Cleaning contractors who look after plazas and business parks need an autonomous outdoor sweeping robot. It works a daytime shift among pedestrians without a driver, picks up litter and dust, damps the dust it raises, and recharges itself at the site's docking station. It runs in sun, rain and light frost, and it scrapes along walls and kerbs. People nearby must be able to see where it is about to turn and stop it by hand from either flank. Letting go of the stop must not restart it.

One attendant takes the sweepings out of it without lifting the load, and refills it from a half-inch garden hose coupling. When it is dead, staff push and pull it by hand. The public will grab its top and step on whatever sticks out near the ground. Contractors expect to open it for daily care with simple tools.

| Need | Target or limit |
|---|---|
| Volume | 200 a year |
| Overall size, length × width × height | at most 1,800 × 1,350 × 1,350 mm |
| Mass, dry | at most 360 kg |
| Swept path | at least 1,000 mm |
| Travel speed | at least 7 km/h |
| Short ramp, fully laden | 15° |
| Electrical system | 48 V, at most 2,000 W drawn |
| Level sweeping on one charge | 6 h |
| Debris | 50 kg, at least 80 L |
| Water | at least 20 L |
| Hand force to remove or refit the debris container | at most 250 N |
| Sideways pull on a handhold or on the top | 500 N |
| Foot on a part outside the body | 800 N |
| Air temperature | −5 to 40 °C |
| Docking station | two contacts, 80 mm between centres, 610 mm above ground, 25 A |

# The design

**What the brief adds up to**

Laden mass is 320 + 50 + 25 = 395 kg. On 15° the slope takes 395 × 9.81 × sin 15° = 1,003 N and rolling about 75 N. Six hours from a 4.8 kWh battery allows 800 W on average.

**Getting litter past the wheels and into a bin**

1. *Brushes, not suction.* A 1 m suction mouth with a 20 mm gap at 20 m/s moves 0.4 m³/s. At 2 kPa and half efficiency that takes 1,600 W, twice the budget. Two 470 mm side brushes therefore feed a 280 mm roller, and a 120 W fan only holds the dust back.

2. *Throw over the roller into a rear bin.* A front bin would have 155 mm between wheel and roller. At 630 mm wide, 80 L would stand 820 mm high, through the deck. Behind the roller there is room for 94 L.

3. *Three wheels, the front one steered.* With a castor and two driven wheels, 50 mm of trail would swing the tyre 139 mm out at 30 mm height, into tufts that begin 130 mm from the centreline. A steered wheel turns on its own axis. One transaxle with a differential and a spring brake drives the rear. The brake has a hand release, so that a dead machine can be pushed. Without trail its front wheel keeps its last angle, so the fork needs a hand drive; the push is still to be measured.

**Brushes that follow the ground and survive people**

4. *Floating lifts.* Three arms share a 16 mm cross shaft. Each actuator's rod eye is a slot with 20 mm of free travel, so it only lifts, and weight keeps the brush on the ground as it wears.

5. *Tucking side brushes.* A kerb swings the brush 20° about a kingpin until its disc lies inside the corner rollers, and a spring returns it. With 800 N on the spindle, the 10 mm S355 plate carries 91 N m across 32 mm of net width at its slot: 170 MPa. At the disc's front edge the lever grows to 224 mm and the stress to about 335 MPa, just under yield. The plate must be 12 mm thick, which brings that down to 233 MPa.

6. *Leaning spindles.* They lean 4° forward and 2° outward, so the front and outer tufts sweep while the rear ones let go.

**What each axis needs and has**

| Axis | Need | Available |
|---|---|---|
| Rear wheels | 1,078 N × 0.13 m = 140 N m | 48 rated, 144 peak |
| Steering | 0.8 × 1,300 N × 28 mm = 29 N m, with a third of the mass in front | 43 rated, 120 peak |
| Side brush | 60 N × 0.4 × 0.195 m = 4.7 N m | 6 N m |
| Roller | 206 N × 0.4 × 0.14 m = 11.5 N m | 16 N m |
| Side lift, at its lowest | 60 N × 229/56 = 245 N | 1,000 N |
| Roller lift, at its highest | 206 N × 218/72 = 624 N | 1,000 N |

The moving masses and friction are estimates. Steering runs through a 60:20 gear pair, and the stem stands in two 30206 taper bearings. Sealed double-row 3204 bearings carry the roller because its pulley overhangs.

**A bin that one person can take out**

7. The bin rests on brass skids on short rail seats, pressed against soft foam. Pulled rearward, it sinks clear of the top seal, and ramps set it down on its own four wheels. Nobody lifts 50 kg to take it out, though tipping it into a skip still needs a hoist or a second person. For one attendant it must be the hoist, and the bin needs lugs for it.

**A plastic body on a steel deck**

8. *Chassis.* A 6 mm S235 deck with 6 mm side plates carries the main loads. Laser cutting needs no tooling at 200 a year. Parts must unfold flat, and threads and bearing faces are masked from the powder coat.

9. *Shell.* Rotationally moulded HDPE, 5 mm thick, makes the body in one piece with its inturned foot. A single vacuum forming could not release that foot.

10. *Room to grow.* Over 1,183 mm and 40 K, HDPE grows about 7 mm. Only the tail stays fix the shell. Its six spacers slide ±14.5 mm along deck slots and ±2.5 mm across.

11. *Mast.* A steel post carries the mast's plastic roof, and the lidar stands on that roof, 89 mm ahead of the post. The foam under the mast's collar is 10 mm free and 7.5 mm fitted. It still touches when the hood sinks 2 mm in frost, and has room when it rises 3 mm in the sun.

**Stopping it and showing intent**

12. A stop button sits on each side of the hood's top, near the tail. Two channels drop the main contactor and the lifts, and the brake falls in. Restart needs a reset and then a start on the screen. Side signals and lit eyes show intent, but no turn signal faces rearward: the tail needs lamps.

**Making**

- Laser-cut and folded steel: chassis, bumper, arms and brackets. Edges that hands meet are broken before coating.
- Rotational moulding: shell, bin, tank and exhaust duct, with openings routed afterwards.
- Vacuum forming: doors, liners, front panel and roller covers, with drafted recesses.
- Injection moulding: the mast's four ASA pieces. Whether 200 a year pays for the tools must be costed, and walls need draft and rounded inside corners.
- Sand casting: the aluminium corner blocks, with cored roller slots.
- Turning: hubs, shafts, cups and pins. The steering gears are also hobbed.
- Rubber and foam: cut from sheet.
- Bought: transaxle, motors, actuators, wheels, brushes, battery, fan, filter, drivers, computer, sensors and lamps.
- Made to our design: one board for lifts and lamps, in a gasketed case, and one for the eyes.

**Cables and hoses**

Looms run beside the battery, 286 to 310 mm from the centreline, and pass the deck through grommets in 40 mm holes. Leads to the moving arms hang in loops. Water runs from the tail coupling to the tank, then through the pump to two front nozzles. A 19 mm overflow leads to the ground.

**Assembly**

1. Weld and coat the chassis; fit seals, fan, shaker and filter.
2. Fit the headstock, fork, gears and front wheel.
3. Fit the transaxle and rear wheels.
4. Hang the roller carrier, then fit motor, roller and belt.
5. Fit the side arms and actuators.
6. Mount the electronics, battery, tank and mast post; lay the looms.
7. Bolt on the bumper.
8. Fit out the shell on the bench, lower it and screw it down from below.
9. Add mast, side brushes, doors and bin.

In service, a triangular key opens the doors and a 4 mm hex key the roller covers. A side brush leaves with one clip and pin. The roller comes out from the left after its cover, idler arm and hatch. The filter swings down once the bin is out.

**Check against the brief**

| Target | Verdict |
|---|---|
| 200 a year | Processes suit it; not costed |
| Size | Met: about 1,620 × 1,202 × 1,220 mm of 1,800 × 1,350 × 1,350 mm, and 1,665 mm long with the side brushes raised, which leaves 135 mm for the contact edges |
| Mass | To be weighed: 320 kg budget; the part sum is nearer 327 kg without looms, and 331 kg with them leaves 29 kg for the changes below |
| Swept path | Met: tufts reach 1,000 mm with about 1 mm of bend |
| Speed | To be tested: 980°/s on 260 mm wheels is 8 km/h, or 7.3 km/h with the gearbox that the ramp needs; a low battery or worn tyres may use up the 4 % in hand. Among people it must go slower: to stop from 7.3 km/h within the contact edges' 135 mm would take 15 m/s², beyond the tyres' grip |
| 15° ramp | Open, and to be tested: 97 % of peak torque at 320 kg dry, 99 % at 327 kg, and about 4 kg of looms use up the rest; short climbs only, brushes lifted. The gearbox must go from 20:1 to 22:1, for 144 × 22/20 = 158 N m at peak |
| 48 V, 2,000 W | 48 V met. Motor ratings alone total 2,100 W, so the drivers must cap the draw; to be tested |
| 6 h | Missed on the estimated loads: roller 542 W, side brushes 98 W, fan 120 W and electronics about 75 W make 835 W before travel and losses, so under 5.8 h. The roller must press less or turn slower, or the battery must grow |
| Debris | 94 L gross; how full the roller packs it, and 50 kg, to be tested |
| Water | Met: about 25 L against 20 L |
| Bin force | To be tested: estimated 200 N empty; the pull with 50 kg inside must still be worked out |
| 500 N pull | To be tested: grip stay 164 MPa, mast post 101 MPa at its lead hole, its foot plate up to 180 MPa; plastic mast roof unproven: its stress must be worked out, or the post's steel cap carried under the lidar |
| 800 N foot | Open: from the disc's front edge up to 800 × 339/56 = 4.8 kN reaches an actuator rated for 1 kN thrust; its holding force must be specified, and its 10 mm studs, which would see about 540 MPa, must be thicker. The 16 mm cross shaft, with 5.1 kN at 24.5 mm outside its hanger, would see about 310 MPa and needs a stronger steel than soft 304 |
| Stop, no self-restart | Provided; to be validated |
| Weather, −5 to 40 °C | Open in frost: the water freezes, and the battery must not be charged below 0 °C, so a drain and a battery heater are needed. Rain and heat to be tested |
| Dock and hose | Dimensions met; the grips stand 147 mm further out than the contacts, so the station must reach in under them and touch no contact edge |

Weak spots I accept or leave open:

- The bumper has no contact edge. An obstacle that lidar, cameras and sonars miss does not stop the machine by touch. It must get contact edges, ahead of the nose, at the tail and on the grips standing out behind it, that open both stop channels; the stopping distance, still to be measured, sets their depth and the speed among people.
- At 0.6 L/min, 25 L of water lasts about 42 minutes of continuous misting. To last 6 h the pump must run only a ninth of the time; whether that damps the dust is open.
- At the foot of a 15° ramp the bin's rear wheels just graze the ground. They must sit higher, to clear it as the tyres squash and wear.
- If all three lift drivers held 2 A in 45 °C air, they would come within an estimated 9 to 18 K of their limit. A stroke lasts 3 s.
- The lidar's lit cap may have to be made specially.
- The corner rollers, 434 mm from the centreline and 340 mm up, guard against low walls only. A kerb passes beneath them and meets the side brushes and the rear tyres. A tall wall meets the door handles first, at about 479 mm. The rollers must stand over 45 mm further out, on larger corner blocks.

Open points, not yet in the model that follows:

- These hold up its release: contact edges, brush plate, lift actuators with their studs, cross shaft, gearbox, bin lugs and wheels, corner rollers, roller load or battery size, battery heater, water drain, tail lamps and the fork's hand drive.

design.py (build123d, millimetres) builds the pieces and their assembly, and ends with product, the parts list, where each made piece names the folder of its shop programs. Its other words: bodies: what moves as one, the first standing still; joins: how the copies of a body hold; joints: a tree, each at 0 in the pose drawn; after: joints that move first; flexible: thin and springy; stops: copies that meet at the end of a range; loops: pins that close a linkage; couples: gears, screws, belts and cables; rolls: how it runs on the floor; springs: their two ends; cables: drawn only; order: each copy with the way it comes from, and how far; show: about six seconds of the product at work; comes_out: pulls right out; along: threaded on before the wire is fixed; carries: the load of its use; yearly: how many are made in a year; spec: the ratings, loads, sizes and flows of such a product; drives: what moves each axis; tools: tool points with their payload. Part 1 of 7:

FILE: design.py
"""Autonomous outdoor sweeper. x across, y rearward from the nose, z up from the floor."""
import math
from bisect import bisect
from functools import cache

from build123d import *


def oblong(u0, u1, v0, v1, radius=0):
    return [(u0, v0, radius), (u1, v0, radius), (u1, v1, radius), (u0, v1, radius)]


def both(half):
    """A symmetric outline or pattern from its right half."""
    return [*half, *((-c[0], *c[1:]) for c in reversed(half) if c[0])]


def grid(us, vs):
    return [(u, v) for v in vs for u in us]


def ring(diameter, count, start=0, about=(0, 0)):
    return [(about[0] + diameter / 2 * math.cos(a), about[1] + diameter / 2 * math.sin(a)) for a in (math.radians(start + 360 * k / count) for k in range(count))]


SIDES = (-1, 1)
DRAFT, CAST_DRAFT = 0.6, 1.2  # of injection mouldings and of sand castings
SHUT_OFF = 3.5  # lean of a moulding's edges where cavity and core shut on each other
WALL_FILLET, RIB_FILLET = 1.5, 1  # in a moulding's inside corners, and at the roots of its ribs and bosses
EDGE_BREAK = 0.3  # on the cut edges of sheet that a hand meets

# Shell: y of the row at the foot, its lean, then the heights of the centre strip, its inner and its outer edge,
# and (x, z) of the top crease, the shoulder, the waist and the foot; last the blend at the waist.
SHELL_WALL, SHELL_FOOT = 5, 453
SHELL_ROWS = [
    (2, 0, 738, 731, 723, 339, 708, 380, 657, 382, 514, 320, 453, 8),
    (70, 0, 795, 786, 765, 343, 745, 389, 676, 390, 522, 326, 453, 22),
    (150, 0, 840, 832, 802, 347, 784, 403, 702, 402, 532, 334, 453, 40),
    (290, 0, 896, 887, 857, 350, 847, 428, 753, 423, 546, 346, 453, 62),
    (490, 0, 948, 940, 920, 350, 917, 447, 801, 440, 556, 358, 453, 72),
    (750, 0, 997, 991, 982, 349, 978, 452, 831, 446, 560, 362, 453, 76),
    (900, 0.01, 1011, 1005, 1001, 348, 991, 448, 837, 443, 560, 362, 453, 76),
    (1080, 0.05, 1009, 1004, 1000, 345, 985, 437, 838, 433, 560, 358, 453, 76),
    (1270, 0.11, 994, 989, 985, 336, 964, 417, 835, 414, 560, 346, 453, 70),
    (1345, 0.15, 978, 973, 969, 322, 945, 398, 830, 396, 562, 332, 462, 60),
    (1392, 0.18, 958, 953, 949, 300, 925, 370, 822, 368, 580, 310, 494, 45),
]
STRIP_IN, STRIP_OUT = 160, 213  # half widths of the hood's raised centre strip
CREASE_BLEND = (12, 12, 12, 12)
NOSE_Y, NOSE_INSET = -14, (26, 26, 22, 20, 18, 14, 10)
TAIL_DEPTH, TAIL_INSET = 16, 20
FOOT_OPENING = both([(276, 70, 20), (305, 290, 30), (305, 1336, 30)])
MAST_OPENING = oblong(-48, 48, 215, 400, 12)
VENT_Y, VENT_PITCH, VENT_COUNT, VENT_WIDTH, VENT_Z = 1062, 34, 5, 18, (503, 537)

# Side doors, handles
DOOR_WALL, DOOR_SEAM, REBATE_DEPTH = 3, 8, 11  # the door lies flush in a rebate, which is its gutter
REBATE_SLOPE = 32  # of its wall to the skin, so that the powder covers it evenly
DOOR = [(304, 502, 20), (1022, 502, 20), (1022, 835, 200), (1000, 958, 50), (820, 964, 500), (640, 934, 900), (470, 888, 900), (312, 818, 20), (304, 755, 200)]
DOOR_SILL = 545
DOOR_SEAL, DOOR_SEAL_EDGES = 12, (11, 25)  # free height of the hollow seal, which is squeezed by 4, and its edges inside the door's rim
DOOR_OPENING = [(334, DOOR_SILL, 40), (992, DOOR_SILL, 40), (992, 830, 200), (974, 925, 40), (470, 850, 200), (334, 792, 40)]
LINER_WALL, LINER_X, LINER_PLAY, LINER_DRAFT, LINER_ROUND = 2, 375, 20, 12, 6  # a pan bonded behind the door makes it a closed box
LINER_RIM = DOOR_SEAL_EDGES[1] + 1
DOOR_LOCK_Y, DOOR_LOCK_SHARE = 663, 0.42  # down the shoulder from the top crease
DOOR_LOCK_SHOULDER = REBATE_DEPTH - 1.5  # stops on the rivet nut, and so sets the seal's squeeze
HOOK_Y, HOOK_X, HOOK_THICK, DOOR_LIFT = (484, 942), 405, 12, (10, 14)  # the door is lifted outward and up off its hooks
HANDLE_AT, HANDLE_RAKE, HANDLE_SPLAY = (448, 648, 670), 5, 1.2
HANDLE_LENGTH, HANDLE_MITRE, HANDLE_POSTS = 580, 50, (-125, 125)
HANDLE_SECTION = both([(17, 0), (20, 9), (8, 26)])
RECESS = [(-198, -58, 32), (198, -68, 32), (198, 66, 32), (-198, 52, 32)]
RECESS_DEPTH = 24

# Front panel
BEZEL_WALL, BEZEL_FLOOR, BEZEL_RIM = 3, 30, 7
BEZEL = both([(303, 464), (359, 516), (357, 641), (314, 686), (160, 700), (0, 705)])
BEZEL_BED = both([(282, 481), (322, 524), (320, 633), (295, 671), (158, 686), (0, 691)])
CHIN = both([(200, 455), (150, 505)])
CHIN_Y = -10
BEZEL_SCREWS = grid((-200, 200), (535, 625))
GRILLE_R, GRILLE_Y, GRILLE_WALL = 1200, -16, 2.5
GRILLE = both([(278, 508, 4), (303, 532, 4), (303, 645, 4), (286, 671, 4), (158, 684, 300), (0, 689, 300)])
GRILLE_GROOVES, GROOVE_WIDTH, GROOVE_DEPTH = (*range(524, 564, 13), *range(599, 639, 13)), 9.5, 2.5
BAR_Z, BAR_HEIGHT, BAR_HALF, BAR_PROUD = 581, 20, 298, 2
FORMER_Z, FORMER_HALF, FORMER_THICK = (510, 650), 140, 6
FINS, FIN_LENGTH, FIN_DEPTH, FIN_ANGLE = ((277, 499), (297, 507)), 32, 26, 47

# Mast
COLLAR = both([(54, 110, 8), (100, 187, 12), (100, 714, 12), (74, 750, 8)])
COLLAR_WALL, COLLAR_GAP, COLLAR_RIM, COLLAR_RISE, COLLAR_Z = 3, 3.5, 17, 4, (790, 910, 1025)
COLLAR_FIELD_R = 4  # corners of the field inside the rim
COLLAR_SEAL = 10  # free height of the foam strip in the rim; the hood squeezes it to 7.5, and sinks by 2 in frost or rises by 3 in the sun
MAST = both([(35, 168, 6), (67, 218, 8), (67, 385, 8), (44, 428, 6)])  # at the height of the head
MAST_WALL, MAST_FOOT, MAST_TOP, MAST_ROOF, MAST_SHELF = 3, 820, 1131, 4, 1080
MAST_KNEE, MAST_FLARE = 864, 0.8  # below this height the foot spreads onto the collar
MAST_LEDGE = (1027.5, 1029.5)  # under the head the mast steps out at 45 degrees
MAST_NAPE = [(352, MAST_TOP), (392, 1097), (392.5, MAST_SHELF, WALL_FILLET), (440, MAST_SHELF), (440, 1140), (342, 1140)]
LOUVRE_Y, LOUVRE_Z = (266, 352), range(932, 1023, 15)
SPEAKER_Z, SPEAKER_HOLES = 950, grid((-9, 0, 9), range(885, 1016, 10))
HEAD_Z, HEAD_HALF, HEAD_HEIGHT, HEAD_Y, HEAD_WALL = 1070, 73, 72, (146, 256), 3.5
HEAD = oblong(-HEAD_HALF, HEAD_HALF, HEAD_Z - HEAD_HEIGHT / 2, HEAD_Z + HEAD_HEIGHT / 2, 17)
WINDOW = oblong(-69, 69, HEAD_Z - 32, HEAD_Z + 32, 13)
EYE_X, EYE_SIZE, EYE_FLOOR = 27, (42, 20), HEAD_Y[0] + 15
HEAD_SCREWS, EYE_SCREWS = grid((-24, 24), (HEAD_Z + 21,)), grid((-56, 56), (HEAD_Z,))
POD_X, POD_Z, POD_D, POD_FRONT, POD_LEAD_Y = -86, 1073, 27, 160, 238
POD_LEAD_WAY = (18, 91)  # high and long, through the pod's neck
WING_Z, WING_HALF, WING_Y, WING_WALL = (1030, 1062, 1097), 72, (350, 660), 3
STRUT = both([(22, 498), (50, 573), (50, 670), (30, 740)])
STRUT_BACK = (780, 921), (555, WING_Z[2] - WING_WALL)
WING_SCREWS, ANTENNA_LEAD_Y = grid((-30, 30), (408,)), 406
LIDAR_Y, LIDAR_D, LIDAR_TOP = 217, 94, 1208
LIDAR_SCREWS = ring(44, 3, 270, (0, LIDAR_Y))
BEACON_D, BEACON_HEIGHT = 106, 12
HALO_Y, HALO_HALF, HALO_WIDTH, HALO_HEIGHT = (240, 348), 58, 9, 12
POST_Y, POST_SIZE = 306, 40
ROOF_SCREWS = grid((-32, 32), (POST_Y - 22, POST_Y + 22))
MAST_GATE = (0, POST_Y, MAST_TOP)  # it is drilled away with the hole for the roof's grommet
COLLAR_GATE, GATE_RELIEF = (0, STRUT[0][1] + 30, STRUT_BACK[1][1]), (14, 0.8)  # a dish in the wing, so wide and deep, clears its vestige

# Fittings on the shell
STOP_Y, STOP_SHARE = 1235, 0.75
GRIP_X, GRIP_Z, GRIP_SPAN, GRIP_REACH, GRIP_D, GRIP_BEND = 215, 900, 140, 215, 22, 45
GRIP_PLATE, GRIP_WASHER = 8, 2
STAY_AT, STAY_THICK, STAY_FOOT, STAY_SCREWS = (GRIP_X + 22, 1293), 12, (62, 74, 8), grid((-20, 20), (-25, 25))
STAY_SPOTS = [(side * STAY_AT[0] + x, STAY_AT[1] + y) for side in SIDES for x, y in STAY_SCREWS]
SHELL_SCREWS = [*grid((-300, 300), (110,)), *grid((-339, 339), (805, 1020))]
SHELL_SLOT, SHELL_SPIGOT, SPACER_D = (14, 38), 9, 20  # only the stays at its tail fix the shell; its spacers slide in slots of the deck as it grows and shrinks
TAIL_SCREEN_Z, TAIL_CAMERA_Z, TAIL_SONARS, CHARGER_Z = 830, 715, grid((-250, 250), (600,)), 610
DOCK_Y, DOCK_FLANK = 1402, 44
DOCK_SIZE, DOCK_SLOPES = (250, 80), (30, 27, 42)  # of its sides, its lower and its upper flank
KEY_SWITCH, RESET_BUTTON, WATER_INLET = (160, 715), (90, 715), (-160, 715)
TAIL_SCREEN_SCREWS, CHARGER_SCREWS, CHARGER_LEAD = grid((-90, 90), (-45, 45)), grid((-90, 90), (0,)), -40

# Bumper band
DECK_TOP, DECK_THICK = 445, 6
BAND_SHEET = 2
BAND_X, BAND_FRONT, BAND_REAR = 415, 22, 1372  # faces of the main band
BAND_LOW, BAND_STEP, BAND_EDGE, BAND_SETBACK = 314, 384, 432, 10
CORNER_SIZE, CORNER_SET = 82, 26  # length of a corner block along each band; its rollers' axis inside the band's faces
EAR_R, GUIDE_D, GUIDE_Z, SMALL_GUIDE_D, SMALL_GUIDE_Z = 41, 90, (340, 364), 70, (396, 418)
CORNER_SCREWS, CORNER_TONGUE, GUIDE_PIN, GUIDE_PLAY = [(-47, 68), (-47, 94)], oblong(-56, -30, 40, 106, 4), (12, 116), 0.9
SIDE_BAND_SCREWS, FRONT_BAND_SCREWS = (178, 420, 720, 960, 1220), (-250, -50, 50, 250)
BAND_SCREW_X, BAND_SCREW_Y = 360, 52
GEARBOX_RELIEF = oblong(BAND_X - 40, BAND_X - 11, 125, 235, 4)  # in the lower flange, for the lifted side brush
SIDE_BAND_SPOTS, FRONT_BAND_SPOTS = [(side * BAND_SCREW_X, y) for side in SIDES for y in SIDE_BAND_SCREWS], grid(FRONT_BAND_SCREWS, (BAND_SCREW_Y,))
VALANCE_LOW, VALANCE_FRONT, VALANCE_END = 250, 34, 244
VALANCE = [(-411, VALANCE_END), (-411, 100), (-352, VALANCE_FRONT), (352, VALANCE_FRONT), (411, 100), (411, VALANCE_END)]
LAMP_X, LAMP_Z, LAMP_SIZE, LAMP_SCREWS, LAMP_STUD = 226, 272, (122, 26), 45, 9
NOZZLE_X, NOZZLE_Z = 328, 277
PLATE_Z, PLATE_SIZE, PLATE_SCREWS, PLATE_NOTCH = 350, (200, 54), 92, (100, 4)
SONAR_X, SONAR_Z, NOSE_CAMERA_Z, NOSE_CAMERA_SCREWS = 173, 410, 420, 14
SIDE_CAMERA = (681, 338)
POD_Y, POD_TOP, SIDE_LAMP_Z, SIDE_LAMP_SIZE, SIDE_LAMP_SCREWS = (350, 940), 494, 460, (322, 24), 130
SIDE_FRAME, SIDE_FRAME_RISE, LAMP_FRAME = (370, 50), 7, 4

# Lower side covers
COVER_WALL, COVER_LOW, COVER_TOP, COVER_TAB = 4, 66, 312, 6
COVER_NOTCH = [(757, 238, 4), (751, 246, 6), (751, 292, 6), (757, 300, 4)]
COVER = [(452, COVER_LOW, 6), (757, COVER_LOW, 6), *COVER_NOTCH, (757, COVER_TOP, 4), (247, COVER_TOP, 4), (247, 272, 10)]
COVER_DIP = [(568, 94), (712, 94), (712, 286), (384, 286)]
COVER_DIP_DEPTH, COVER_DIP_SLOPE = 9, 22
COVER_LOCK, COVER_SCREWS = (290, 284), ((740, 270), (740, 110))
ARCH_D, ARCH_Y, QUARTER_Y = 290, (760, 1076), (1137, 1286)
SEAM_SCREWS = grid((ARCH_Y[1] + 13,), (90, 270))
SKIRT_SCREWS_Y = ((782, 1058), (1110, 1250))

# Wheels and brushes
WHEEL_D, WHEEL_WIDTH, RIM_D = 260, 80, 164
TYRE_KEY = [(RIM_D, -8), (RIM_D + 12, -8), (RIM_D + 12, 8), (RIM_D, 8)]
FRONT_AXLE, REAR_AXLE, TRACK = 190, 925, 790
AXLE_Z = WHEEL_D / 2
WHEEL_BOLTS = ring(80, 4, 45)
BRUSH_X, BRUSH_Y, BRUSH_D, DISC_D, DISC_Z, TUFTS = 365, 186, 470, 220, (132, 152), 84
BRUSH_SCREWS = ring(64, 3, 90)
BRUSH_PITCH, BRUSH_ROLL = 4, 2  # forward and outward, so that the front and outer tufts sweep and the rear ones let go

# Chassis
DECK_UNDER = DECK_TOP - DECK_THICK
DECK = both([(332, 38), (332, 105), (368, 105), (368, 1289), (332, 1289), (332, 1345)])
PLATE_X, PLATE_THICK, PLATE_LOW, PLATE_END = 320, 6, 55, 1364
CHAMBER_SHEET, CHAMBER_LINE = 3, [(413, 80), (387, 106), (568, 362), (678, DECK_UNDER)]
THROAT_Y, DEFLECTOR_Z, DEFLECTOR_WIDTH, DEFLECTOR_SLOPE = 779, 397, 96, 24
HATCH_R, HATCH_SHEET, HATCH_SCREWS = 131, 3, [(473, 66), (755, 66), (755, 244)]
RAIL_X, RAIL_SIZE, RAIL_WALL, RAIL_FRONT, STRUT_AT = 80, (40, 60), 3, 70, 350
HANGER_X, HANGER_THICK, END_PLAY = 339, 6, 1
BUMPER_STAY_X, BUMPER_STAY_Y = (RAIL_X + RAIL_SIZE[0] / 2 + 8, 280), (70, 130)
PIVOT, PIVOT_D, HUB_D, HUB_LENGTH = (415, 240), 16, 28, 45
ACTUATOR_FOOT, ARM_EYE, CARRIER_EYE, ACTUATOR_X = (195, 365), (334, 333), (372, 343), (-371, 371, -313)
ACTUATOR_SHUT, FLOAT_SLOT = 137, 20  # from the foot to the near end of the rod's slot; the stud's free travel in that slot
RUNNER_D = 12  # a sleeve on the stud, which rolls in the slot
STUD_REACH, STUD_D, STUD_JOURNAL = (15, 7), 10, 22
AXLE_PAD_Z, AXLE_SCREWS = 160, grid((293,), (REAR_AXLE - 33, REAR_AXLE + 33))
KNOB = (325.5, 352)
CABLE_HOLES, AXLE_LEAD, CABLE_HOLE_D = [*grid((-145, 145), (90,)), *grid((-276, 276), (602,)), (134, 396)], (842, 135), 40
SKIRT_THICK, SKIRT_Z, FLAP_SCREWS, SIDE_SKIRT_SCREWS, FLAP_Z, SKIRT_SCREW_Z = 3, 2, (-270, -90, 90, 270), (-115, -50, 50, 115), 94, 68
SKIRT_HALF, LIP_Z, LIP_SCREW_UP, LIP_SLITS, LIP_SLIT = 174, 0.5, 14, range(-225, 226, 90), 2
STRIP_THICK = 2  # of the strips that clamp the skirts
CLINCH_HOLE = 6.4  # for M5 self-clinching nuts

# Steering
FORK_X, FORK_THICK, FORK_HALF, CROWN_Z, STEERING_LOCK = 48, 8, 36, (270, 282), 70
STEM_D, STEM_COLLAR, STEM_TOP, TAPER_SIZE = 30, (40, 298), 492, (62, 17.25)  # 30206 bearings
LOCK_NUT = (44, 10.8)  # GUK 6, across and high; its nylon ring lies in the top 2.5
MAGNET_SIZE, MAGNET_RISE, MAGNET_GAP, HOLDER_SPIGOT = (6, 3), 12, 2, (8, 8)  # the magnet's face stands so far above the steel stem, and so far under the sensor
HEADSTOCK_D, HEADSTOCK_LOW, HEADSTOCK_SPIGOT, UPPER_SEAT = 98, 286, 68, 428
HEADSTOCK_SCREWS = ring(85, 6, 30)
GEAR_MODULE, GEAR_TEETH, PINION_TEETH, GEAR_Z, GEAR_BACKLASH = 2, 60, 20, (456, 476), 0.12
SERVO_X = GEAR_MODULE * (GEAR_TEETH + PINION_TEETH) / 2
BRIDGE_TOP, BRIDGE_SHEET, BRIDGE_X, BRIDGE_HALF, BRIDGE_FOOT = 498, 3, (-72, 122), 68, 28
BRIDGE_SCREWS = grid((BRIDGE_X[0] - 17, BRIDGE_X[1] + 17), (-45, 45))
SERVO_SCREWS, ENCODER_SCREWS = ring(70, 4, 45), ring(46, 2, 90)
ENCODER_NOSE, STAND_SPIGOT = (20, 10), 34
ENCODER_Z = STEM_TOP + MAGNET_RISE + MAGNET_GAP + ENCODER_NOSE[1]

# Side brush arms
ARM_X, ARM_SHEET, ARM_BEND, ARM_FLOOR, GEARBOX_Z = 348, 5, 6, 195, 189
ARM_HUB_X = HANGER_X + HANGER_THICK + END_PLAY + 1
ARM_SWING = (-5, 15)  # between the actuator's end switches; below 0 the brush follows hollows and its wear
GEARBOX_SCREWS, BRUSH_PIN_Z = grid((-19, 19), (-27, 27)), 170
KINGPIN_AT, TUCK_STOP_AT, TUCK_STOP_D = (14, 150), (7, 114), 10  # outward and rearward of the brush's spindle
TUCK = 20  # a knock swings the brush 50 inward, which takes its disc inside the guide rollers
BRUSH_PLATE_THICK, BRUSH_PLATE_NECK, KINGPIN_D, TUCK_HUB_D = 10, -22, 20, 32  # they bear a foot on the disc, 800 N
KINGPIN_COLLAR, TUCK_HUB_Z, HUB_WEB_Z = 3, GEARBOX_Z + 4, ARM_FLOOR + 32
SPRING_AT, SPRING_LENGTH, SPRING_FREE, SPRING_D, SPRING_WIRE, SPRING_COILS = (-52, 102), 70, 59, 20, 2.2, 18

# Roller
ROLLER, ROLLER_D, ROLLER_HALF = (615, 140), 280, 310
ROLLER_SWING = (-5, 14)  # between the actuator's end switches; below 0 the roller follows hollows and its wear
CARRIER_X, CARRIER_SHEET, CARRIER_TUBE, IDLER_SCREWS = 331, 6, (32, 2), [(485, 262), (550, 295)]
ROLLER_MOTOR, MOTOR_SLACK, MOTOR_TAKE_UP = (475, 362), 20, 12  # the motor slides so far back to fit the belt, and so far on to tension it
BELT_SPAN, BELT_SLANT = math.dist(ROLLER, ROLLER_MOTOR), math.degrees(math.atan2(ROLLER_MOTOR[1] - ROLLER[1], ROLLER_MOTOR[0] - ROLLER[0]))
MOTOR_SCREWS = [spot for turn in (72, 108) for spot in ring(90, 2, BELT_SLANT + turn)]  # beside the belt, where a driver reaches them
BEARING_X, BEARING_WIDTH, CUP_D, CUP_SCREWS = 316, 20.6, 60, ring(76, 3, 30)  # 3204 double-row bearings, which bear the overhung pulley
BELT_X, PULLEY_D, SMALL_PULLEY_D = 356, 140, 63  # datum diameters for an XPZ belt, ISO 4183
GUARD_X, GUARD_SHEET, GUARD_POSTS = 380, 1.5, grid((0,), (100, 190))
GUARD = both([(0, -90), (78, -45), (78, 30), (42, BELT_SPAN + MOTOR_TAKE_UP + 14), (19, BELT_SPAN + MOTOR_TAKE_UP + 40)])
STUB_X, STUB_D, LUG_WIDTH, LUG_DEPTH = 272, 50, 12, 14

# Bin, filter, tank
BIN_WALL, BIN_HALF, BIN_Y, BIN_Z, BIN_LEDGE = 5, 316, (795, 1358.5), (209, 431), 304
BIN_SUMP, BIN_SUMP_HALF, BIN_ROUND = [(998, 60), (1064, 60), (1312, 105), (BIN_Y[1], 250)], 290, 12  # the floor runs 14 above the line of its wheels; it clears the foot of a 15 degree ramp
BIN_MOUTH, DUST_OPENING = oblong(-260, 260, 244, 396, 18), oblong(-225, 225, 912, 1208, 20)
BIN_OPENING = oblong(-225, 225, 912, 1232, 20)  # longer than the deck's, for the heads of the filter's screws
BIN_SWITCH, BIN_SWITCH_D, BIN_TAG = (-150, 1295), 18, (30, 5, 1.5)  # the tag: across, high, and the floor under its screw
FASCIA_SCREWS, PULL_SCREWS, PULL_FOOT = grid((-240, 240), (410,)), grid((-60, 60), (410,)), 5
SEAL_THICK, MOUTH_SEAL_THICK, SEAL_WIDTH = 12, 20, 14  # semi-closed-cell EPDM foam, 4 kPa at most where the bin squeezes it by a third
NOSE_SKID, TAIL_SKID, SKID_D, SKID_LENGTH = (822, 276), (1160, 270), 24, 22  # the load's centre lies between them
BIN_AXLES, BIN_AXLE_D, BIN_WHEEL_D, BIN_WHEEL_WIDTH = [(1050, 94), (1210, 123)], 14, 100, 20  # on its wheels the bin stands 10 degrees mouth up
BIN_RAIL_THICK, BIN_RAIL_DEPTH, BIN_SEAT, RAMP_END = 15, 22, 6, (1320, 190)
FILTER_Y, FILTER_SIZE, FILTER_FLANGE, FILTER_SCREWS = 1060, (444, 282, 55), (504, 344, 3.5), grid((-150, 150), (160,))
FILTER_HOOK_X, FILTER_HOOK_WIDTH, FILTER_DROP = 150, 40, 14  # its rear edge swings down by so many degrees, and it is drawn off its hooks
HOOD_SIZE, HOOD_SHEET = (530, 370, 140), 2
FAN_INLET, FAN_SCREWS, SHAKER_SCREWS, SHAKER_LEAD, SHAKER_PLUG = 120, ring(150, 4, 45), grid((-40, 40), (0,)), (-200, 0), 45
SHAKER_PAD, SHAKER_STRAP = (60, 36, 6), (464, 40, 2)
SHAKER_Z = DECK_UNDER + FILTER_SIZE[2] + SHAKER_PAD[2] - 1 + SHAKER_STRAP[2]  # the filter's bar presses 1 into the pad
FAN_OUTLET_X, FAN_OUTLET = 170, oblong(53, 123, 19, 81, 5)
DUCT_X, DUCT_Y, DUCT_SOLE, DUCT_WALL, DUCT_ROUND, DUCT_GAP = FAN_OUTLET_X + 6, (1048, 1230), SHELL_FOOT + SHELL_WALL + 1.5, 3, 6, 5
DUCT = [(DUCT_X, 588), (274, 588), (306, DUCT_SOLE), (470, DUCT_SOLE), (470, 530), (330, 682), (DUCT_X, 682)]
DUCT_OUTLET = oblong(VENT_Y - 3, VENT_Y + (VENT_COUNT - 1) * VENT_PITCH + VENT_WIDTH + 3, VENT_Z[0] - 3, VENT_Z[1] + 3, 6)
FAN_SEAL, VENT_SEAL, DUCT_SEAL_WIDTH = 8, 6.8, 9  # free, across the machine
DUCT_SCREWS = grid((321,), (1075, 1203))
BAFFLE_SHEET, BAFFLE_HALF, BAFFLE_YAW, BAFFLE_LEAN, BAFFLE_KNEE, BAFFLE_FACE = 3, 96, 4.5, 29, (46, 34), 70
BATTERY_Y, BATTERY_SIZE, BATTERY_SCREWS = 570, (440, 256, 212), grid((-233, 233), (-100, 100))
SHELF_SIZE, SHELF_SHEET, SHELF_SCREWS = (540, 280, 226), 2.5, grid((-45, 45), (-154, 154))
TANK_SIZE, TANK_WALL, TANK_FILLER, TANK_OUTLET = (530, 279, 190), 4, (-215, 70), (-60, 30)
TANK_FILLER_D, TANK_OUTLET_D = 50, 16
TANK_ELBOWS = [(-100, 100), (100, -75)]  # inlet and overflow; the overflow is also the tank's only vent
ELBOW_SIZES = [(22, 11, 36, 16), (30, 19, 44, 18)]  # hole in the tank, bore, reach and height of the barb
OVERFLOW_HOLE, OVERFLOW_HOLE_D = (126, 295), 32
STRAP_X, STRAP_WIDTH, STRAP_SHEET, STRAP_DROP, STRAP_SINK, STRAP_SLOT = 150, 30, 2, 24, 5, 10
POST_FOOT, POST_SCREWS = (100, 84, 6), grid((-38, 38), (-28, 28))
POST_SHIM, POST_DRAIN = 4, 10  # the shim is chosen, from none to 8 thick, to suit the moulded shell's height
BRACKET_X, BRACKET_SHEET, BRACKET_FACE = 200, 3, BEZEL_FLOOR + BEZEL_WALL + 1.5
BRACKET_SCREWS, BRACKET_WIDTH, BRACKET_TOE = grid((-BRACKET_X, BRACKET_X), (BRACKET_FACE + 20,)), 36, (-3, 694)
TOE_CUSHION = 16

# Electrics on the deck: centre, size, turn about z, sockets
UNITS = {
    "Computer": ((-198, 205), (140, 150, 56), 90, 14),
    "Router": ((276, 495), (96, 44, 30), 90, 2),
    "Inertial unit": ((-276, 680), (40, 40, 24), 90, 1),
    "Pump": ((-276, 495), (110, 50, 58), 90, 4),
    "Converter": ((-226, 800), (110, 90, 44), 0, 4),
    "Fuse": ((-108, 800), (76, 36, 34), 90, 3),
    "Contactor": ((-24, 800), (76, 56, 66), 90, 3),
    "Bus block": ((80, 800), (88, 88, 28), 90, 8),
    "Traction controller": ((216, 800), (128, 100, 50), 0, 5),
    "Roller driver": ((232, 350), (100, 90, 44), 0, 4),
    "Brush driver": ((226, 245), (96, 70, 36), 0, 5),
    "Steering driver": ((216, 148), (90, 64, 36), 0, 5),
    "Safety relay": ((-170, 915), (120, 50, 45), 0, 6),
}
ON_HOOD = ["Safety relay"]  # on the filter's hood, behind the left door
ON_DECK = [name for name in UNITS if name not in ON_HOOD]
UNIT_EAR, SOCKET_PITCH, SOCKET_HEIGHT = 8, 18, 12
BOARD_AT, BOARD_SIZE, BOARD_THICK, BOARD_STAND, BOARD_HOLES = (-198, 355), (150, 100), 1.6, 12, [*grid((-70, 70), (-45, 45)), *grid((0,), (-21, 21))]
BOARD_PLUGS = dict(zip(
    ("left lift", "roller lift", "right lift", "left lamp", "right lamp", "light bar", "left nose sonar", "right nose sonar", "computer", "eyes",
     "supply", "pump", "shaker", "stops", "left signal", "right signal", "left tail sonar", "right tail sonar", "halo"),
    grid([13 * k - 58.5 for k in range(10)], (-42, 42))))
CASE_SIZE, CASE_WALL, CASE_BOSS, CASE_SCREWS = (190, 120, 52), 4, 8, grid((-86, 86), (-51, 51))
CASE_GASKET, CASE_GAP, LID_THICK = 3, 2, 4  # collars round the lid's screws leave the foam squeezed by a third
LID_SOCKETS = {name: (x, y - math.copysign(24, y) * (k % 2)) for k, (name, (x, y)) in enumerate(BOARD_PLUGS.items())}  # staggered, for the fingers
LID_SOCKET_D, LID_TOP = 12, DECK_TOP + CASE_SIZE[2] + CASE_GAP + LID_THICK
EYE_BOARD_SIZE = (122, 30)

# Standard screws: thread, then head diameter, head height and key
CAP_HEADS = {3: (5.5, 3, 2.5), 4: (7, 4, 3), 5: (8.5, 5, 4), 6: (10, 6, 5), 8: (13, 8, 6)}  # ISO 4762
BUTTON_HEADS = {4: (7.6, 2.2, 2.5), 5: (9.5, 2.75, 3), 6: (10.5, 3.3, 4), 8: (14, 4.4, 5)}  # ISO 7380
PAN_HEADS = {2.9: (5.5, 2.4), 3.5: (6.6, 2.9), 4.2: (8, 3.5), 4.8: (9.1, 4)}  # ISO 7049


# ---------------------------------------------------------------- modelling helpers
ADD, CUT, KEEP = Mode.ADD, Mode.SUBTRACT, Mode.INTERSECT


def across(axis, at=0):
    """The sketch plane square to an axis: (y, z) across X, (x, z) across Y, (x, y) across Z."""
    return {"X": Plane.YZ.offset(at), "Y": Plane.XZ.offset(-at), "Z": Plane.XY.offset(at)}[axis]


def way(axis):
    return Vector(*(float(axis == name) for name in "XYZ"))


def outline(corners, plane=Plane.XY):
    """A face from corners (u, v), or (u, v, radius) where a corner is rounded."""
    points, marks = [Vector(*c[:2]) for c in corners], []
    for k, p in enumerate(points):
        radius = corners[k][2] if len(corners[k]) > 2 else 0
        back, on = (points[k - 1] - p).normalized(), (points[(k + 1) % len(points)] - p).normalized()
        if radius:
            half = math.radians(back.get_angle(on)) / 2
            reach = radius / math.tan(half)
            marks.append((p + back * reach, p + (back + on).normalized() * radius * (1 / math.sin(half) - 1), p + on * reach))
        else:
            marks.append((p,))
    edges = []
    for here, after in zip(marks, marks[1:] + marks[:1]):
        if len(here) == 3:
            edges.append(Edge.make_three_point_arc(*here))
        if (after[0] - here[-1]).length > 1e-6:
            edges.append(Edge.make_line(here[-1], after[0]))
    return plane * Face(Wire(edges))


def shifted(line, by, closed=True):
    """A polyline moved to its left by a distance."""
    points, out = [Vector(*c[:2]) for c in line], []
    for k, p in enumerate(points):
        runs = [(p - points[k - 1]).normalized()] * (closed or k > 0) + [(points[(k + 1) % len(points)] - p).normalized()] * (closed or k < len(points) - 1)
        a, b = (Vector(-run.Y, run.X) for run in (runs[0], runs[-1]))
        q = p + (a + b) * (by / (1 + a.dot(b)))
        out.append((q.X, q.Y))
    return out


def inset(corners, by):
    """A convex, anticlockwise outline made smaller all round."""
    return [(*p, max(c[2] - by, 0)) if len(c) > 2 else p for p, c in zip(shifted(corners, by), corners)]


def folded(line, thick, radius):
    """The section of a bent sheet that lies to the left of a polyline."""
    turns = [(b[0] - a[0]) * (c[1] - b[1]) - (b[1] - a[1]) * (c[0] - b[0]) for a, b, c in zip(line, line[1:], line[2:])]
    near = [0, *(radius + thick * (t > 0) for t in turns), 0]
    far = [0, *(radius + thick * (t < 0) for t in turns), 0]
    return [(*p, r) for p, r in zip(line, near)] + [(*p, r) for p, r in zip(shifted(line, thick, False), far)][::-1]


def prism(axis, corners, start, end, mode=ADD):
    extrude(outline(corners, across(axis, start)), end - start, way(axis), mode=mode)


def block(x0, x1, y0, y1, z0, z1, radius=0, mode=ADD):
    prism("Z", oblong(x0, x1, y0, y1, radius), z0, z1, mode)


def rods(axis, spots, diameter, start, end, mode=ADD):
    extrude([across(axis, start) * Pos(*spot) * Face(Wire.make_circle(diameter / 2)) for spot in spots], end - start, way(axis), mode=mode)


def holes(axis, spots, diameter, start, end):
    rods(axis, spots, diameter, start, end, CUT)


def tiers(axis, levels, mode=ADD):
    """A ruled loft through (place, corners) levels."""
    loft([outline(corners, across(axis, at)) for at, corners in levels], ruled=True, mode=mode)


def drafted(axis, corners, at, start, end, mode=ADD, angle=DRAFT):
    """A prism that has its outline at a place and narrows from start to end."""
    slope = math.copysign(math.tan(math.radians(angle)), end - start)
    tiers(axis, [(level, inset(corners, (level - at) * slope)) for level in (start, end)], mode)


def cones(axis, spots, diameter, start, end, mode=ADD):
    """Bosses or cored holes that have a diameter at start and narrow toward end."""
    taper = abs(end - start) * math.tan(math.radians(DRAFT))
    with Locations(*(facing(across(axis, start).from_local_coords(spot), way(axis) * (end - start)) for spot in spots)):
        Cone(diameter / 2, diameter / 2 - taper, abs(end - start), align=(Align.CENTER, Align.CENTER, Align.MIN), mode=mode)


def turned(profile, mode=ADD):
    """A body of revolution about Z from corners (diameter, z) or (diameter, z, radius)."""
    revolve(outline([(c[0] / 2, *c[1:]) for c in profile], Plane.XZ), Axis.Z, mode=mode)


def creases(form, least):
    """Each edge at which two faces meet at more than an angle, with their normals."""
    normals = {}
    for face in form.faces():
        for edge in face.edges():
            normals.setdefault(edge, []).append(face.normal_at(edge @ 0.5))
    return [(edge, *pair) for edge, pair in normals.items() if len(pair) == 2 and pair[0].get_angle(pair[1]) > least]


def sharp_edges(form, least=1):
    return ShapeList(edge for edge, *_ in creases(form, least))


def inside_corners(form, least=30):
    return ShapeList(edge for edge, first, second in creases(form, least) if form.is_inside(edge @ 0.5 + (first - second).normalized() * 0.1))


def deburred(blank, thick):
    """A sheet piece with the cut edges of its outline and its windows broken on both faces."""
    def cut_edge(edge):
        if edge.geom_type == GeomType.LINE:
            return abs(edge.length - thick) > 0.01
        return not edge.is_closed or edge.radius > 10

    with BuildPart() as piece:
        add(blank)
        chamfer(sharp_edges(piece.part).filter_by(cut_edge), EDGE_BREAK)
    return piece.part


def other_hand(piece):
    with BuildPart() as twin:
        add(piece)
        mirror(about=Plane.YZ, mode=Mode.REPLACE)
    return twin.part


def facing(place, axis, x_dir=None):
    """A place whose Z points along an axis."""
    axis = Vector(axis).normalized()
    return Location(Plane(place, x_dir or ((0, 1, 0) if abs(axis.X) > 0.5 else Vector(1, 0, 0) - axis * axis.X), axis))


# ---------------------------------------------------------------- shell
def shell_row(y):
    """The shell's sizes at y, on curves through the rows that never overshoot them."""
    steps = [b[0] - a[0] for a, b in zip(SHELL_ROWS, SHELL_ROWS[1:])]
    rates = [[(v - u) / h for u, v in zip(a, b)] for a, b, h in zip(SHELL_ROWS, SHELL_ROWS[1:], steps)]
    inner = [[2 * p * q / (p + q) if p * q > 0 else 0 for p, q in zip(a, b)] for a, b in zip(rates, rates[1:])]
    slopes = [[1.5 * r - 0.5 * s for r, s in zip(rates[0], inner[0])], *inner, [1.5 * r - 0.5 * s for r, s in zip(rates[-1], inner[-1])]]
    k = min(max(bisect([row[0] for row in SHELL_ROWS], y) - 1, 0), len(steps) - 1)
    t, h = (y - SHELL_ROWS[k][0]) / steps[k], steps[k]
    return [(1 + 2 * t) * (1 - t) ** 2 * a + t * (1 - t) ** 2 * h * p + t * t * (3 - 2 * t) * b + t * t * (t - 1) * h * q for a, b, p, q in zip(SHELL_ROWS[k], SHELL_ROWS[k + 1], slopes[k], slopes[k + 1])]


def shell_corners(y):
    """The corners of a section's right half, from the top middle round to the bottom middle."""
    _, lean, crown, inner, outer, *rest = shell_row(y)
    flat = [(0, crown), (STRIP_IN, inner), (STRIP_OUT, outer), *zip(rest[0:8:2], rest[1:8:2]), (0, rest[7])]
    return [Vector(x, y - lean * (z - SHELL_FOOT), z) for x, z in flat]


def shell_point(y, facet, share):
    """A point on a facet and the normal there. Facets: 0 centre strip, 2 top, 3 shoulder, 4 side."""
    before, here, after = ([c[facet] + (c[facet + 1] - c[facet]) * share, c[facet + 1] - c[facet]] for c in map(shell_corners, (y - 1, y, y + 1)))
    return here[0], here[1].cross(after[0] - before[0]).normalized()


def on_shell(side, y, facet, share, lift=0):
    point, normal = (Vector(side * v.X, v.Y, v.Z) for v in shell_point(y, facet, share))
    return facing(point + normal * lift, normal)


def section_normal(y):
    return Vector(0, 1, shell_row(y)[1]).normalized()


def moved_in(corners, normal, depths):
    """Corners moved inward in their plane; depths holds each facet's distance at its two ends."""
    outs = [(b - a).cross(normal).normalized() for a, b in zip(corners, corners[1:])]
    ends = [(Vector(-outs[0].X, outs[0].Y, outs[0].Z), depths[0][0]), *((o, d[k]) for o, d in zip(outs, depths) for k in (0, 1)), (outs[-1], depths[-1][1])]
    moved = []
    for p, (a, da), (b, db) in zip(corners, ends[::2], ends[1::2]):
        gap = b - a
        moved.append(p - (a + b) * ((da + db) / 2 / (1 + a.dot(b))) - gap * ((db - da) / (gap.dot(gap) + 0.01)))
    return moved


def shell_section(y, depth):
    normal, corners = section_normal(y), shell_corners(y)
    return moved_in(corners, normal, [[depth / math.sqrt(1 - shell_point(y, k, end)[1].dot(normal) ** 2) for end in (0, 1)] for k in range(len(corners) - 1)])


def blended(half, y, depth):
    """The closed wire through a section's corners, each with its blend."""
    blends = [STRIP_IN / 2, *CREASE_BLEND, shell_row(y)[-1], CREASE_BLEND[-1]]
    points = half[:-1] + [Vector(-p.X, p.Y, p.Z) for p in half[-2:0:-1]]
    marks = []
    for k, (p, reach) in enumerate(zip(points, blends + blends[:0:-1])):
        back, on = (points[k - 1] - p).normalized(), (points[(k + 1) % len(points)] - p).normalized()
        reach -= depth * math.tan(math.radians(180 - back.get_angle(on)) / 2) * math.copysign(1, back.cross(on).Y * -1)
        marks.append((p + back * reach, p, p + on * reach))
    return Wire([e for here, after in zip(marks, marks[1:] + marks[:1]) for e in (Edge.make_bezier(*here), Edge.make_line(here[2], after[0]))])


def shell_end(y, insets, reach, depth):
    """The outline of the end face at one end, beyond the chamfer from the last section, for the skin at a depth."""
    normal = section_normal(y)
    slopes = [abs(reach) / math.hypot(reach, i) for i in insets]
    shifts = [i * (1 - depth / abs(reach)) + depth / s for i, s in zip(insets, slopes)]
    face = moved_in(shell_corners(y), normal, [(s, s) for s in shifts])
    return blended([p + normal * (reach - math.copysign(depth, reach)) for p in face], y, depth)


@cache
def skin(depth=0):
    """The solid inside the shell's outer face, or inside a face that lies so much deeper."""
    first, last = SHELL_ROWS[0][0] + depth * 0.5, SHELL_ROWS[-1][0] - depth * 0.2
    stations = [first + (last - first) * (t - 0.55 * math.sin(2 * math.pi * t) / (2 * math.pi)) for t in (k / 36 for k in range(37))]
    wires = [blended(shell_section(y, depth), y, depth) for y in stations]
    nose = shell_end(SHELL_ROWS[0][0], NOSE_INSET, NOSE_Y - SHELL_ROWS[0][0], depth)
    tail = shell_end(SHELL_ROWS[-1][0], [TAIL_INSET] * len(NOSE_INSET), TAIL_DEPTH, depth)
    lofts = [Solid.make_loft(wires), Solid.make_loft([nose, wires[0]], True), Solid.make_loft([wires[-1], tail], True)]
    walls = [face for part in lofts for face in part.faces() if len(face.edges()) <= 4]
    return Solid(Shell([*walls, Face(nose), Face(tail)])).fix()


@cache
def flank(depth):
    """The length of the skin that the doors lie in."""
    return Solid.make_loft([blended(shell_section(y, depth), y, depth) for y in range(240, 1091, 50)])


@cache
def rebate_edge():
    """Rows of points where the rebate meets the skin, each with the normal there and the way out from the door."""
    def on_skin(edge, share):
        point, normal = max(flank(0).find_intersection_points(Axis(edge @ share, RIGHT)), key=lambda hit: hit[0].X)
        along = edge % share - Vector(RIGHT) * (normal.dot(edge % share) / normal.X)
        return point, normal, along.cross(normal).normalized()

    edges = outline(inset(DOOR, -DOOR_SEAM), across("X")).outer_wire().order_edges()
    return [[on_skin(edge, k / count) for k in range(count + 1)] for edge in edges for count in [4 + round(edge.length / 15)]]


@cache
def rebate(grown):
    """The right door's rebate, grown into the shell by a distance."""
    line = shifted([(-deep / math.tan(math.radians(REBATE_SLOPE)), deep) for deep in (REBATE_DEPTH + 2, -2)], grown, False)
    wall = [[[point + out * wide - normal * deep for point, normal, out in row] for row in rebate_edge()] for wide, deep in line]
    inside, outside = ([[Vector(x, point.Y, point.Z) for point in row] for row in level] for x, level in ((300, wall[0]), (490, wall[-1])))
    plug, floor = Solid.make_loft([Wire([Edge.make_spline(row) for row in level]) for level in (inside, *wall, outside)], True), flank(REBATE_DEPTH + grown)
    with BuildPart() as form:
        add(plug)
        add(floor, mode=CUT)
    return form.part


def on_tail(x, z, lift=0):
    """A place on the shell's rear face, its Z pointing out and its Y down."""
    normal = section_normal(SHELL_ROWS[-1][0])
    y = SHELL_ROWS[-1][0] + TAIL_DEPTH / normal.Y - SHELL_ROWS[-1][1] * (z - SHELL_FOOT)
    return facing(Vector(x, y, z) + normal * lift, normal)


def on_dock(lift=0):
    return facing((0, DOCK_Y + lift, CHARGER_Z), REARWARD)


def grip_feet(side):
    return [on_tail(side * GRIP_X, GRIP_Z) * Pos(0, down) for down in (0, GRIP_SPAN)]


def shell_drillings():
    """Each drilled hole of the shell: its place on the outer face and its diameter."""
    screen, charger = on_tail(0, TAIL_SCREEN_Z), on_dock()
    return [
        *((facing((x, y, SHELL_FOOT), (0, 0, -1)), 9) for x, y in SHELL_SCREWS),
        *((facing((x, y, SHELL_FOOT), (0, 0, -1)), 6.6) for x, y in both(DUCT_SCREWS) + BRACKET_SCREWS), (on_tail(*WATER_INLET), 22.25),
        *((on_shell(side, DOOR_LOCK_Y, 3, DOOR_LOCK_SHARE, -REBATE_DEPTH), 9) for side in SIDES),
        *((on_shell(side, STOP_Y, 2, STOP_SHARE), 22.25) for side in SIDES),
        *((foot, GRIP_D + 0.5) for side in SIDES for foot in grip_feet(side)),
        *((screen * Pos(*spot), 4.5) for spot in TAIL_SCREEN_SCREWS), (screen, 16),
        *((charger * Pos(*spot), 5.5) for spot in CHARGER_SCREWS), (charger * Pos(CHARGER_LEAD, 0), 12),
        *((on_tail(x, z), 16) for x, z in TAIL_SONARS), (on_tail(0, TAIL_CAMERA_Z), 16.5), (on_tail(*KEY_SWITCH), 22.25), (on_tail(*RESET_BUTTON), 22.25),
    ]


def vent_slots():
    return [oblong(y, y + VENT_WIDTH, *VENT_Z, 5) for y in range(VENT_Y, VENT_Y + VENT_COUNT * VENT_PITCH, VENT_PITCH)]


def nose_opening():
    return [(*corner, 6) for corner in inset(BEZEL, BEZEL_RIM - BEZEL_WALL - 1)]


def dock_outline(back, depth):
    """The charging pad's outline so far behind its face, for the skin at a depth."""
    side, low, high = (back / math.tan(slope) - depth * math.tan(slope / 2) for slope in map(math.radians, DOCK_SLOPES))
    x, z = (size / 2 for size in DOCK_SIZE)
    return both([(x + side, CHARGER_Z - z - low), (x + side, CHARGER_Z + z + high)])


def shell_form(depth=0):
    """The skin with the doors' rebates, and the upright pad for the charging contacts on its tail."""
    body, rebates = skin(depth), (rebate(depth), other_hand(rebate(depth)))
    with BuildPart() as form:
        add(body)
        tiers("Y", [(DOCK_Y - depth - back, dock_outline(back, depth)) for back in (DOCK_FLANK, 0)])
        add(rebates, mode=CUT)
    return form.part


def make_shell():
    outer, inner = shell_form(), shell_form(SHELL_WALL)
    drills = [place * Cylinder(diameter / 2, 2 * SHELL_WALL + 4) for place, diameter in shell_drillings()]
    with BuildPart() as shell:
        add(outer)
        add(inner, mode=CUT)
        prism("Z", FOOT_OPENING, SHELL_FOOT - 1, SHELL_FOOT + 30, CUT)
        prism("Z", MAST_OPENING, 800, 1000, CUT)
        prism("Y", nose_opening(), NOSE_Y - 1, NOSE_Y + 16, CUT)
        prism("X", DOOR_OPENING, -500, 500, CUT)
        extrude([outline(slot, across("X")) for slot in vent_slots()], 500, both=True, mode=CUT)
        add(drills, mode=CUT)
    return shell.part


# ---------------------------------------------------------------- side doors
def handle_place(side=1):
    """The back of a door handle: X along it, Z outward."""
    return Pos(side * HANDLE_AT[0], *HANDLE_AT[1:]) * Rot(Z=-side * HANDLE_SPLAY) * Rot(X=HANDLE_RAKE) * facing((0, 0, 0), (side, 0, 0))


def recess(grown):
    """The finger recess behind the handle, grown into the door by a distance."""
    wall = shifted([(40, -RECESS_DEPTH), (26, -RECESS_DEPTH), (10, -8), (-29, 8)], grown, False)[1:]
    return handle_place() * Solid.make_loft([outline(inset(RECESS, by), Plane.XY.offset(z)).outer_wire() for by, z in wall], True)

def door_form(grown=0):
    """What the door's inner face encloses; grown by the wall, its outer face."""
    body = flank(DOOR_WALL - grown)
    with BuildPart() as form:
        add(body)
        block(320, 500, 260, 1070, 480, 990, mode=KEEP)
        add(recess(DOOR_WALL - grown), mode=CUT)
    return form.part


def door_drillings():
    return [(on_shell(1, DOOR_LOCK_Y, 3, DOOR_LOCK_SHARE), 11), *((handle_place() * Pos(u, 0, -RECESS_DEPTH), 6.6) for u in HANDLE_POSTS)]


@cache
def make_door_right():
    outer, inner = door_form(DOOR_WALL), door_form()
    with BuildPart() as door:
        prism("X", DOOR, 330, 490)
        add(outer, mode=KEEP)
        add(inner, mode=CUT)
        for place, diameter in door_drillings():
            with Locations(place):
                Cylinder(diameter / 2, 4 * DOOR_WALL, mode=CUT)
    return door.part


def make_door_left():
    return other_hand(make_door_right())


@cache
def make_door_seal_right():
    """Runs all round the opening, and is squeezed between the door and the rebate's floor."""
    door, pressed = flank(DOOR_WALL), flank(DOOR_WALL + DOOR_SEAL)
    with BuildPart() as seal:
        prism("X", inset(DOOR, DOOR_SEAL_EDGES[0]), 330, 490)
        prism("X", inset(DOOR, DOOR_SEAL_EDGES[1]), 330, 490, CUT)
        add(door, mode=KEEP)
        add(pressed, mode=CUT)
    return seal.part


def make_door_seal_left():
    return other_hand(make_door_seal_right())


def liner_form(grown=0):
    """What lies outside the liner's outer face; grown by the wall, outside its inner face."""
    floor, door, rim = LINER_X + LINER_WALL - grown, flank(DOOR_WALL + grown), outline(inset(DOOR, LINER_RIM), across("X"))
    with BuildPart() as pan:
        drafted("X", inset(DOOR_OPENING, LINER_PLAY + LINER_WALL - grown), HOOK_X, 460, floor, angle=LINER_DRAFT)
        fillet(pan.faces().sort_by(Axis.X)[0].edges(), LINER_ROUND - LINER_WALL + grown)
    with BuildPart() as form:
        drafted("X", DOOR, LINER_X, 460, 330, angle=5)
        add(door, mode=CUT)
        add(pan.part)
        fillet(sharp_edges(form).filter_by(lambda edge: rim.is_inside((0, (edge @ 0.5).Y, (edge @ 0.5).Z))), LINER_ROUND - grown)
    return form.part


def liner_drillings():
    """Holes for the lock, and for the key to the handle's screws."""
    screws = [(handle_place() * Pos(u, 0)).position for u in HANDLE_POSTS]
    return [(on_shell(1, DOOR_LOCK_Y, 3, DOOR_LOCK_SHARE, -DOOR_WALL), 12), *((facing((LINER_X + LINER_WALL, screw.Y, screw.Z), RIGHT), 20) for screw in screws)]


@cache
def make_door_liner_right():
    inner, outer = liner_form(LINER_WALL), liner_form()
    with BuildPart() as liner:
        prism("X", inset(DOOR, LINER_RIM), 320, 490)
        add(inner, mode=KEEP)
        add(outer, mode=CUT)
        for place, diameter in liner_drillings():
            with Locations(place):
                Cylinder(diameter / 2, 4 * LINER_WALL, mode=CUT)
    return liner.part


def make_door_liner_left():
    return other_hand(make_door_liner_right())


def make_door_hook():
    """Bonded to the liner. It stands on the sill of the opening, and its sloping toe draws the door in."""
    sill, (out, up), back, bond = DOOR_SILL, DOOR_LIFT, LINER_X - 16, LINER_X - 0.1
    with BuildPart() as hook:
        prism("Y", [(back, sill - up, 4), (HOOK_X - out, sill - up, 2), (HOOK_X, sill), (HOOK_X + 9, sill), (HOOK_X + 9, sill + 14, 2), (bond, sill + 14), (bond, sill + 80), (back, sill + 80, 12)], -HOOK_THICK / 2, HOOK_THICK / 2)
    return hook.part


def make_door_handle():
    half, slope = HANDLE_LENGTH / 2, math.tan(math.radians(HANDLE_MITRE))
    with BuildPart() as handle:
        prism("X", HANDLE_SECTION, -half, half)
        prism("Y", both([(half, 0), (half - 30 * slope, 30)]), -30, 30, KEEP)
        holes("Z", grid(HANDLE_POSTS, (0,)), 6, 0, 14)
        holes("Z", grid(HANDLE_POSTS, (0,)), 5, 0, 18)
    return handle.part


# ---------------------------------------------------------------- front panel
def bezel_plug():
    """The hollow of the bezel, from the front of its rim to its floor."""
    front = NOSE_Y - BEZEL_WALL
    with BuildPart() as plug:
        ConvexPolyhedron([(x, y, z) for y, level in ((front, inset(BEZEL, BEZEL_RIM)), (BEZEL_FLOOR - 2.5, BEZEL_BED), (BEZEL_FLOOR, inset(BEZEL_BED, 2.5))) for x, z in level])
    return plug.part


def make_bezel():
    front = NOSE_Y - BEZEL_WALL
    with BuildPart() as bezel:
        add(bezel_plug())
        offset(amount=BEZEL_WALL, kind=Kind.ARC)
        prism("Y", BEZEL, front, NOSE_Y)
        prism("Y", BEZEL, front, BEZEL_FLOOR + BEZEL_WALL, KEEP)
        add(bezel_plug(), mode=CUT)
        holes("Y", BEZEL_SCREWS, 9, BEZEL_FLOOR, BEZEL_FLOOR + BEZEL_WALL)
        holes("Y", [(0, BAR_Z)], 10, BEZEL_FLOOR, BEZEL_FLOOR + BEZEL_WALL)
    return bezel.part


def make_chin():
    with BuildPart() as chin:
        tiers("Y", [(CHIN_Y, both([(186, 462), (142, 501)])), (BEZEL_FLOOR, CHIN)])
        add(bezel_plug(), mode=KEEP)
        tiers("Y", [(CHIN_Y + 3, both([(168, 478), (141, 498)])), (BEZEL_FLOOR, both([(160, 486), (145, 501)]))], CUT)
    return chin.part


def make_fin():
    with BuildPart() as fin:
        prism("Z", both([(FIN_LENGTH / 2, 0), (FIN_LENGTH / 2 - 3, FIN_DEPTH, 3)]), 0, 4)
    return fin.part


def grille_line():
    """The grille's face from the bottom up, as (radius, z)."""
    line = [(GRILLE_R, 495)]
    for z in GRILLE_GROOVES:
        edge, bed = GROOVE_WIDTH / 2, GROOVE_WIDTH / 2 - GROOVE_DEPTH * 1.3
        line += [(GRILLE_R, z - edge), (GRILLE_R - GROOVE_DEPTH, z - bed), (GRILLE_R - GROOVE_DEPTH, z + bed), (GRILLE_R, z + edge)]
    return line + [(GRILLE_R, 700)]


def grille_sweep(section, half_angle=16):
    """A (radius, z) section swept round the grille's upright axis."""
    plane = Plane((0, GRILLE_Y + GRILLE_R, 0), (0, -1, 0), (-1, 0, 0))
    axis = Axis(plane.origin, (0, 0, 1))
    return Solid.revolve(outline(section, plane).rotate(axis, -half_angle), 2 * half_angle, axis)


def bar_slot():
    return oblong(-BAR_HALF - 0.3, BAR_HALF + 0.3, BAR_Z - BAR_HEIGHT / 2 - 0.3, BAR_Z + BAR_HEIGHT / 2 + 0.3, 4.5)


def grille_form(depth=GRILLE_WALL):
    """What lies behind the grille's inner face, or behind a face at another depth."""
    inner = shifted(grille_line(), depth, False)
    with BuildPart() as form:
        add(grille_sweep([*inner, (GRILLE_R - 80, inner[-1][1]), (GRILLE_R - 80, inner[0][1])]))
        block(-310, 310, GRILLE_Y, BEZEL_FLOOR + 5, 480, 720, mode=KEEP)
    return form.part


def make_grille():
    line = grille_line()
    with BuildPart() as grille:
        add(grille_sweep(line + shifted(line, GRILLE_WALL, False)[::-1]))
        prism("Y", GRILLE, GRILLE_Y - 1, BEZEL_FLOOR, KEEP)
        prism("Y", bar_slot(), GRILLE_Y - 1, BEZEL_FLOOR, CUT)
    return grille.part


def grille_segment(half, proud, thick):
    """A flat piece that stands on the bezel's floor and follows the grille's curve."""
    block(-half, half, GRILLE_Y - 10, BEZEL_FLOOR, 0, thick)
    rods("Z", [(0, GRILLE_Y + GRILLE_R)], 2 * (GRILLE_R + proud), 0, thick, KEEP)


def make_grille_former():
    with BuildPart() as former:
        grille_segment(FORMER_HALF, -GRILLE_WALL, FORMER_THICK)
    return former.part


def make_light_bar():
    with BuildPart() as bar:
        grille_segment(BAR_HALF - 3, BAR_PROUD, BAR_HEIGHT)
        block(-230, 230, BEZEL_FLOOR - 5, BEZEL_FLOOR, 0, BAR_HEIGHT, mode=CUT)  # room for the LED strip
    return bar.part
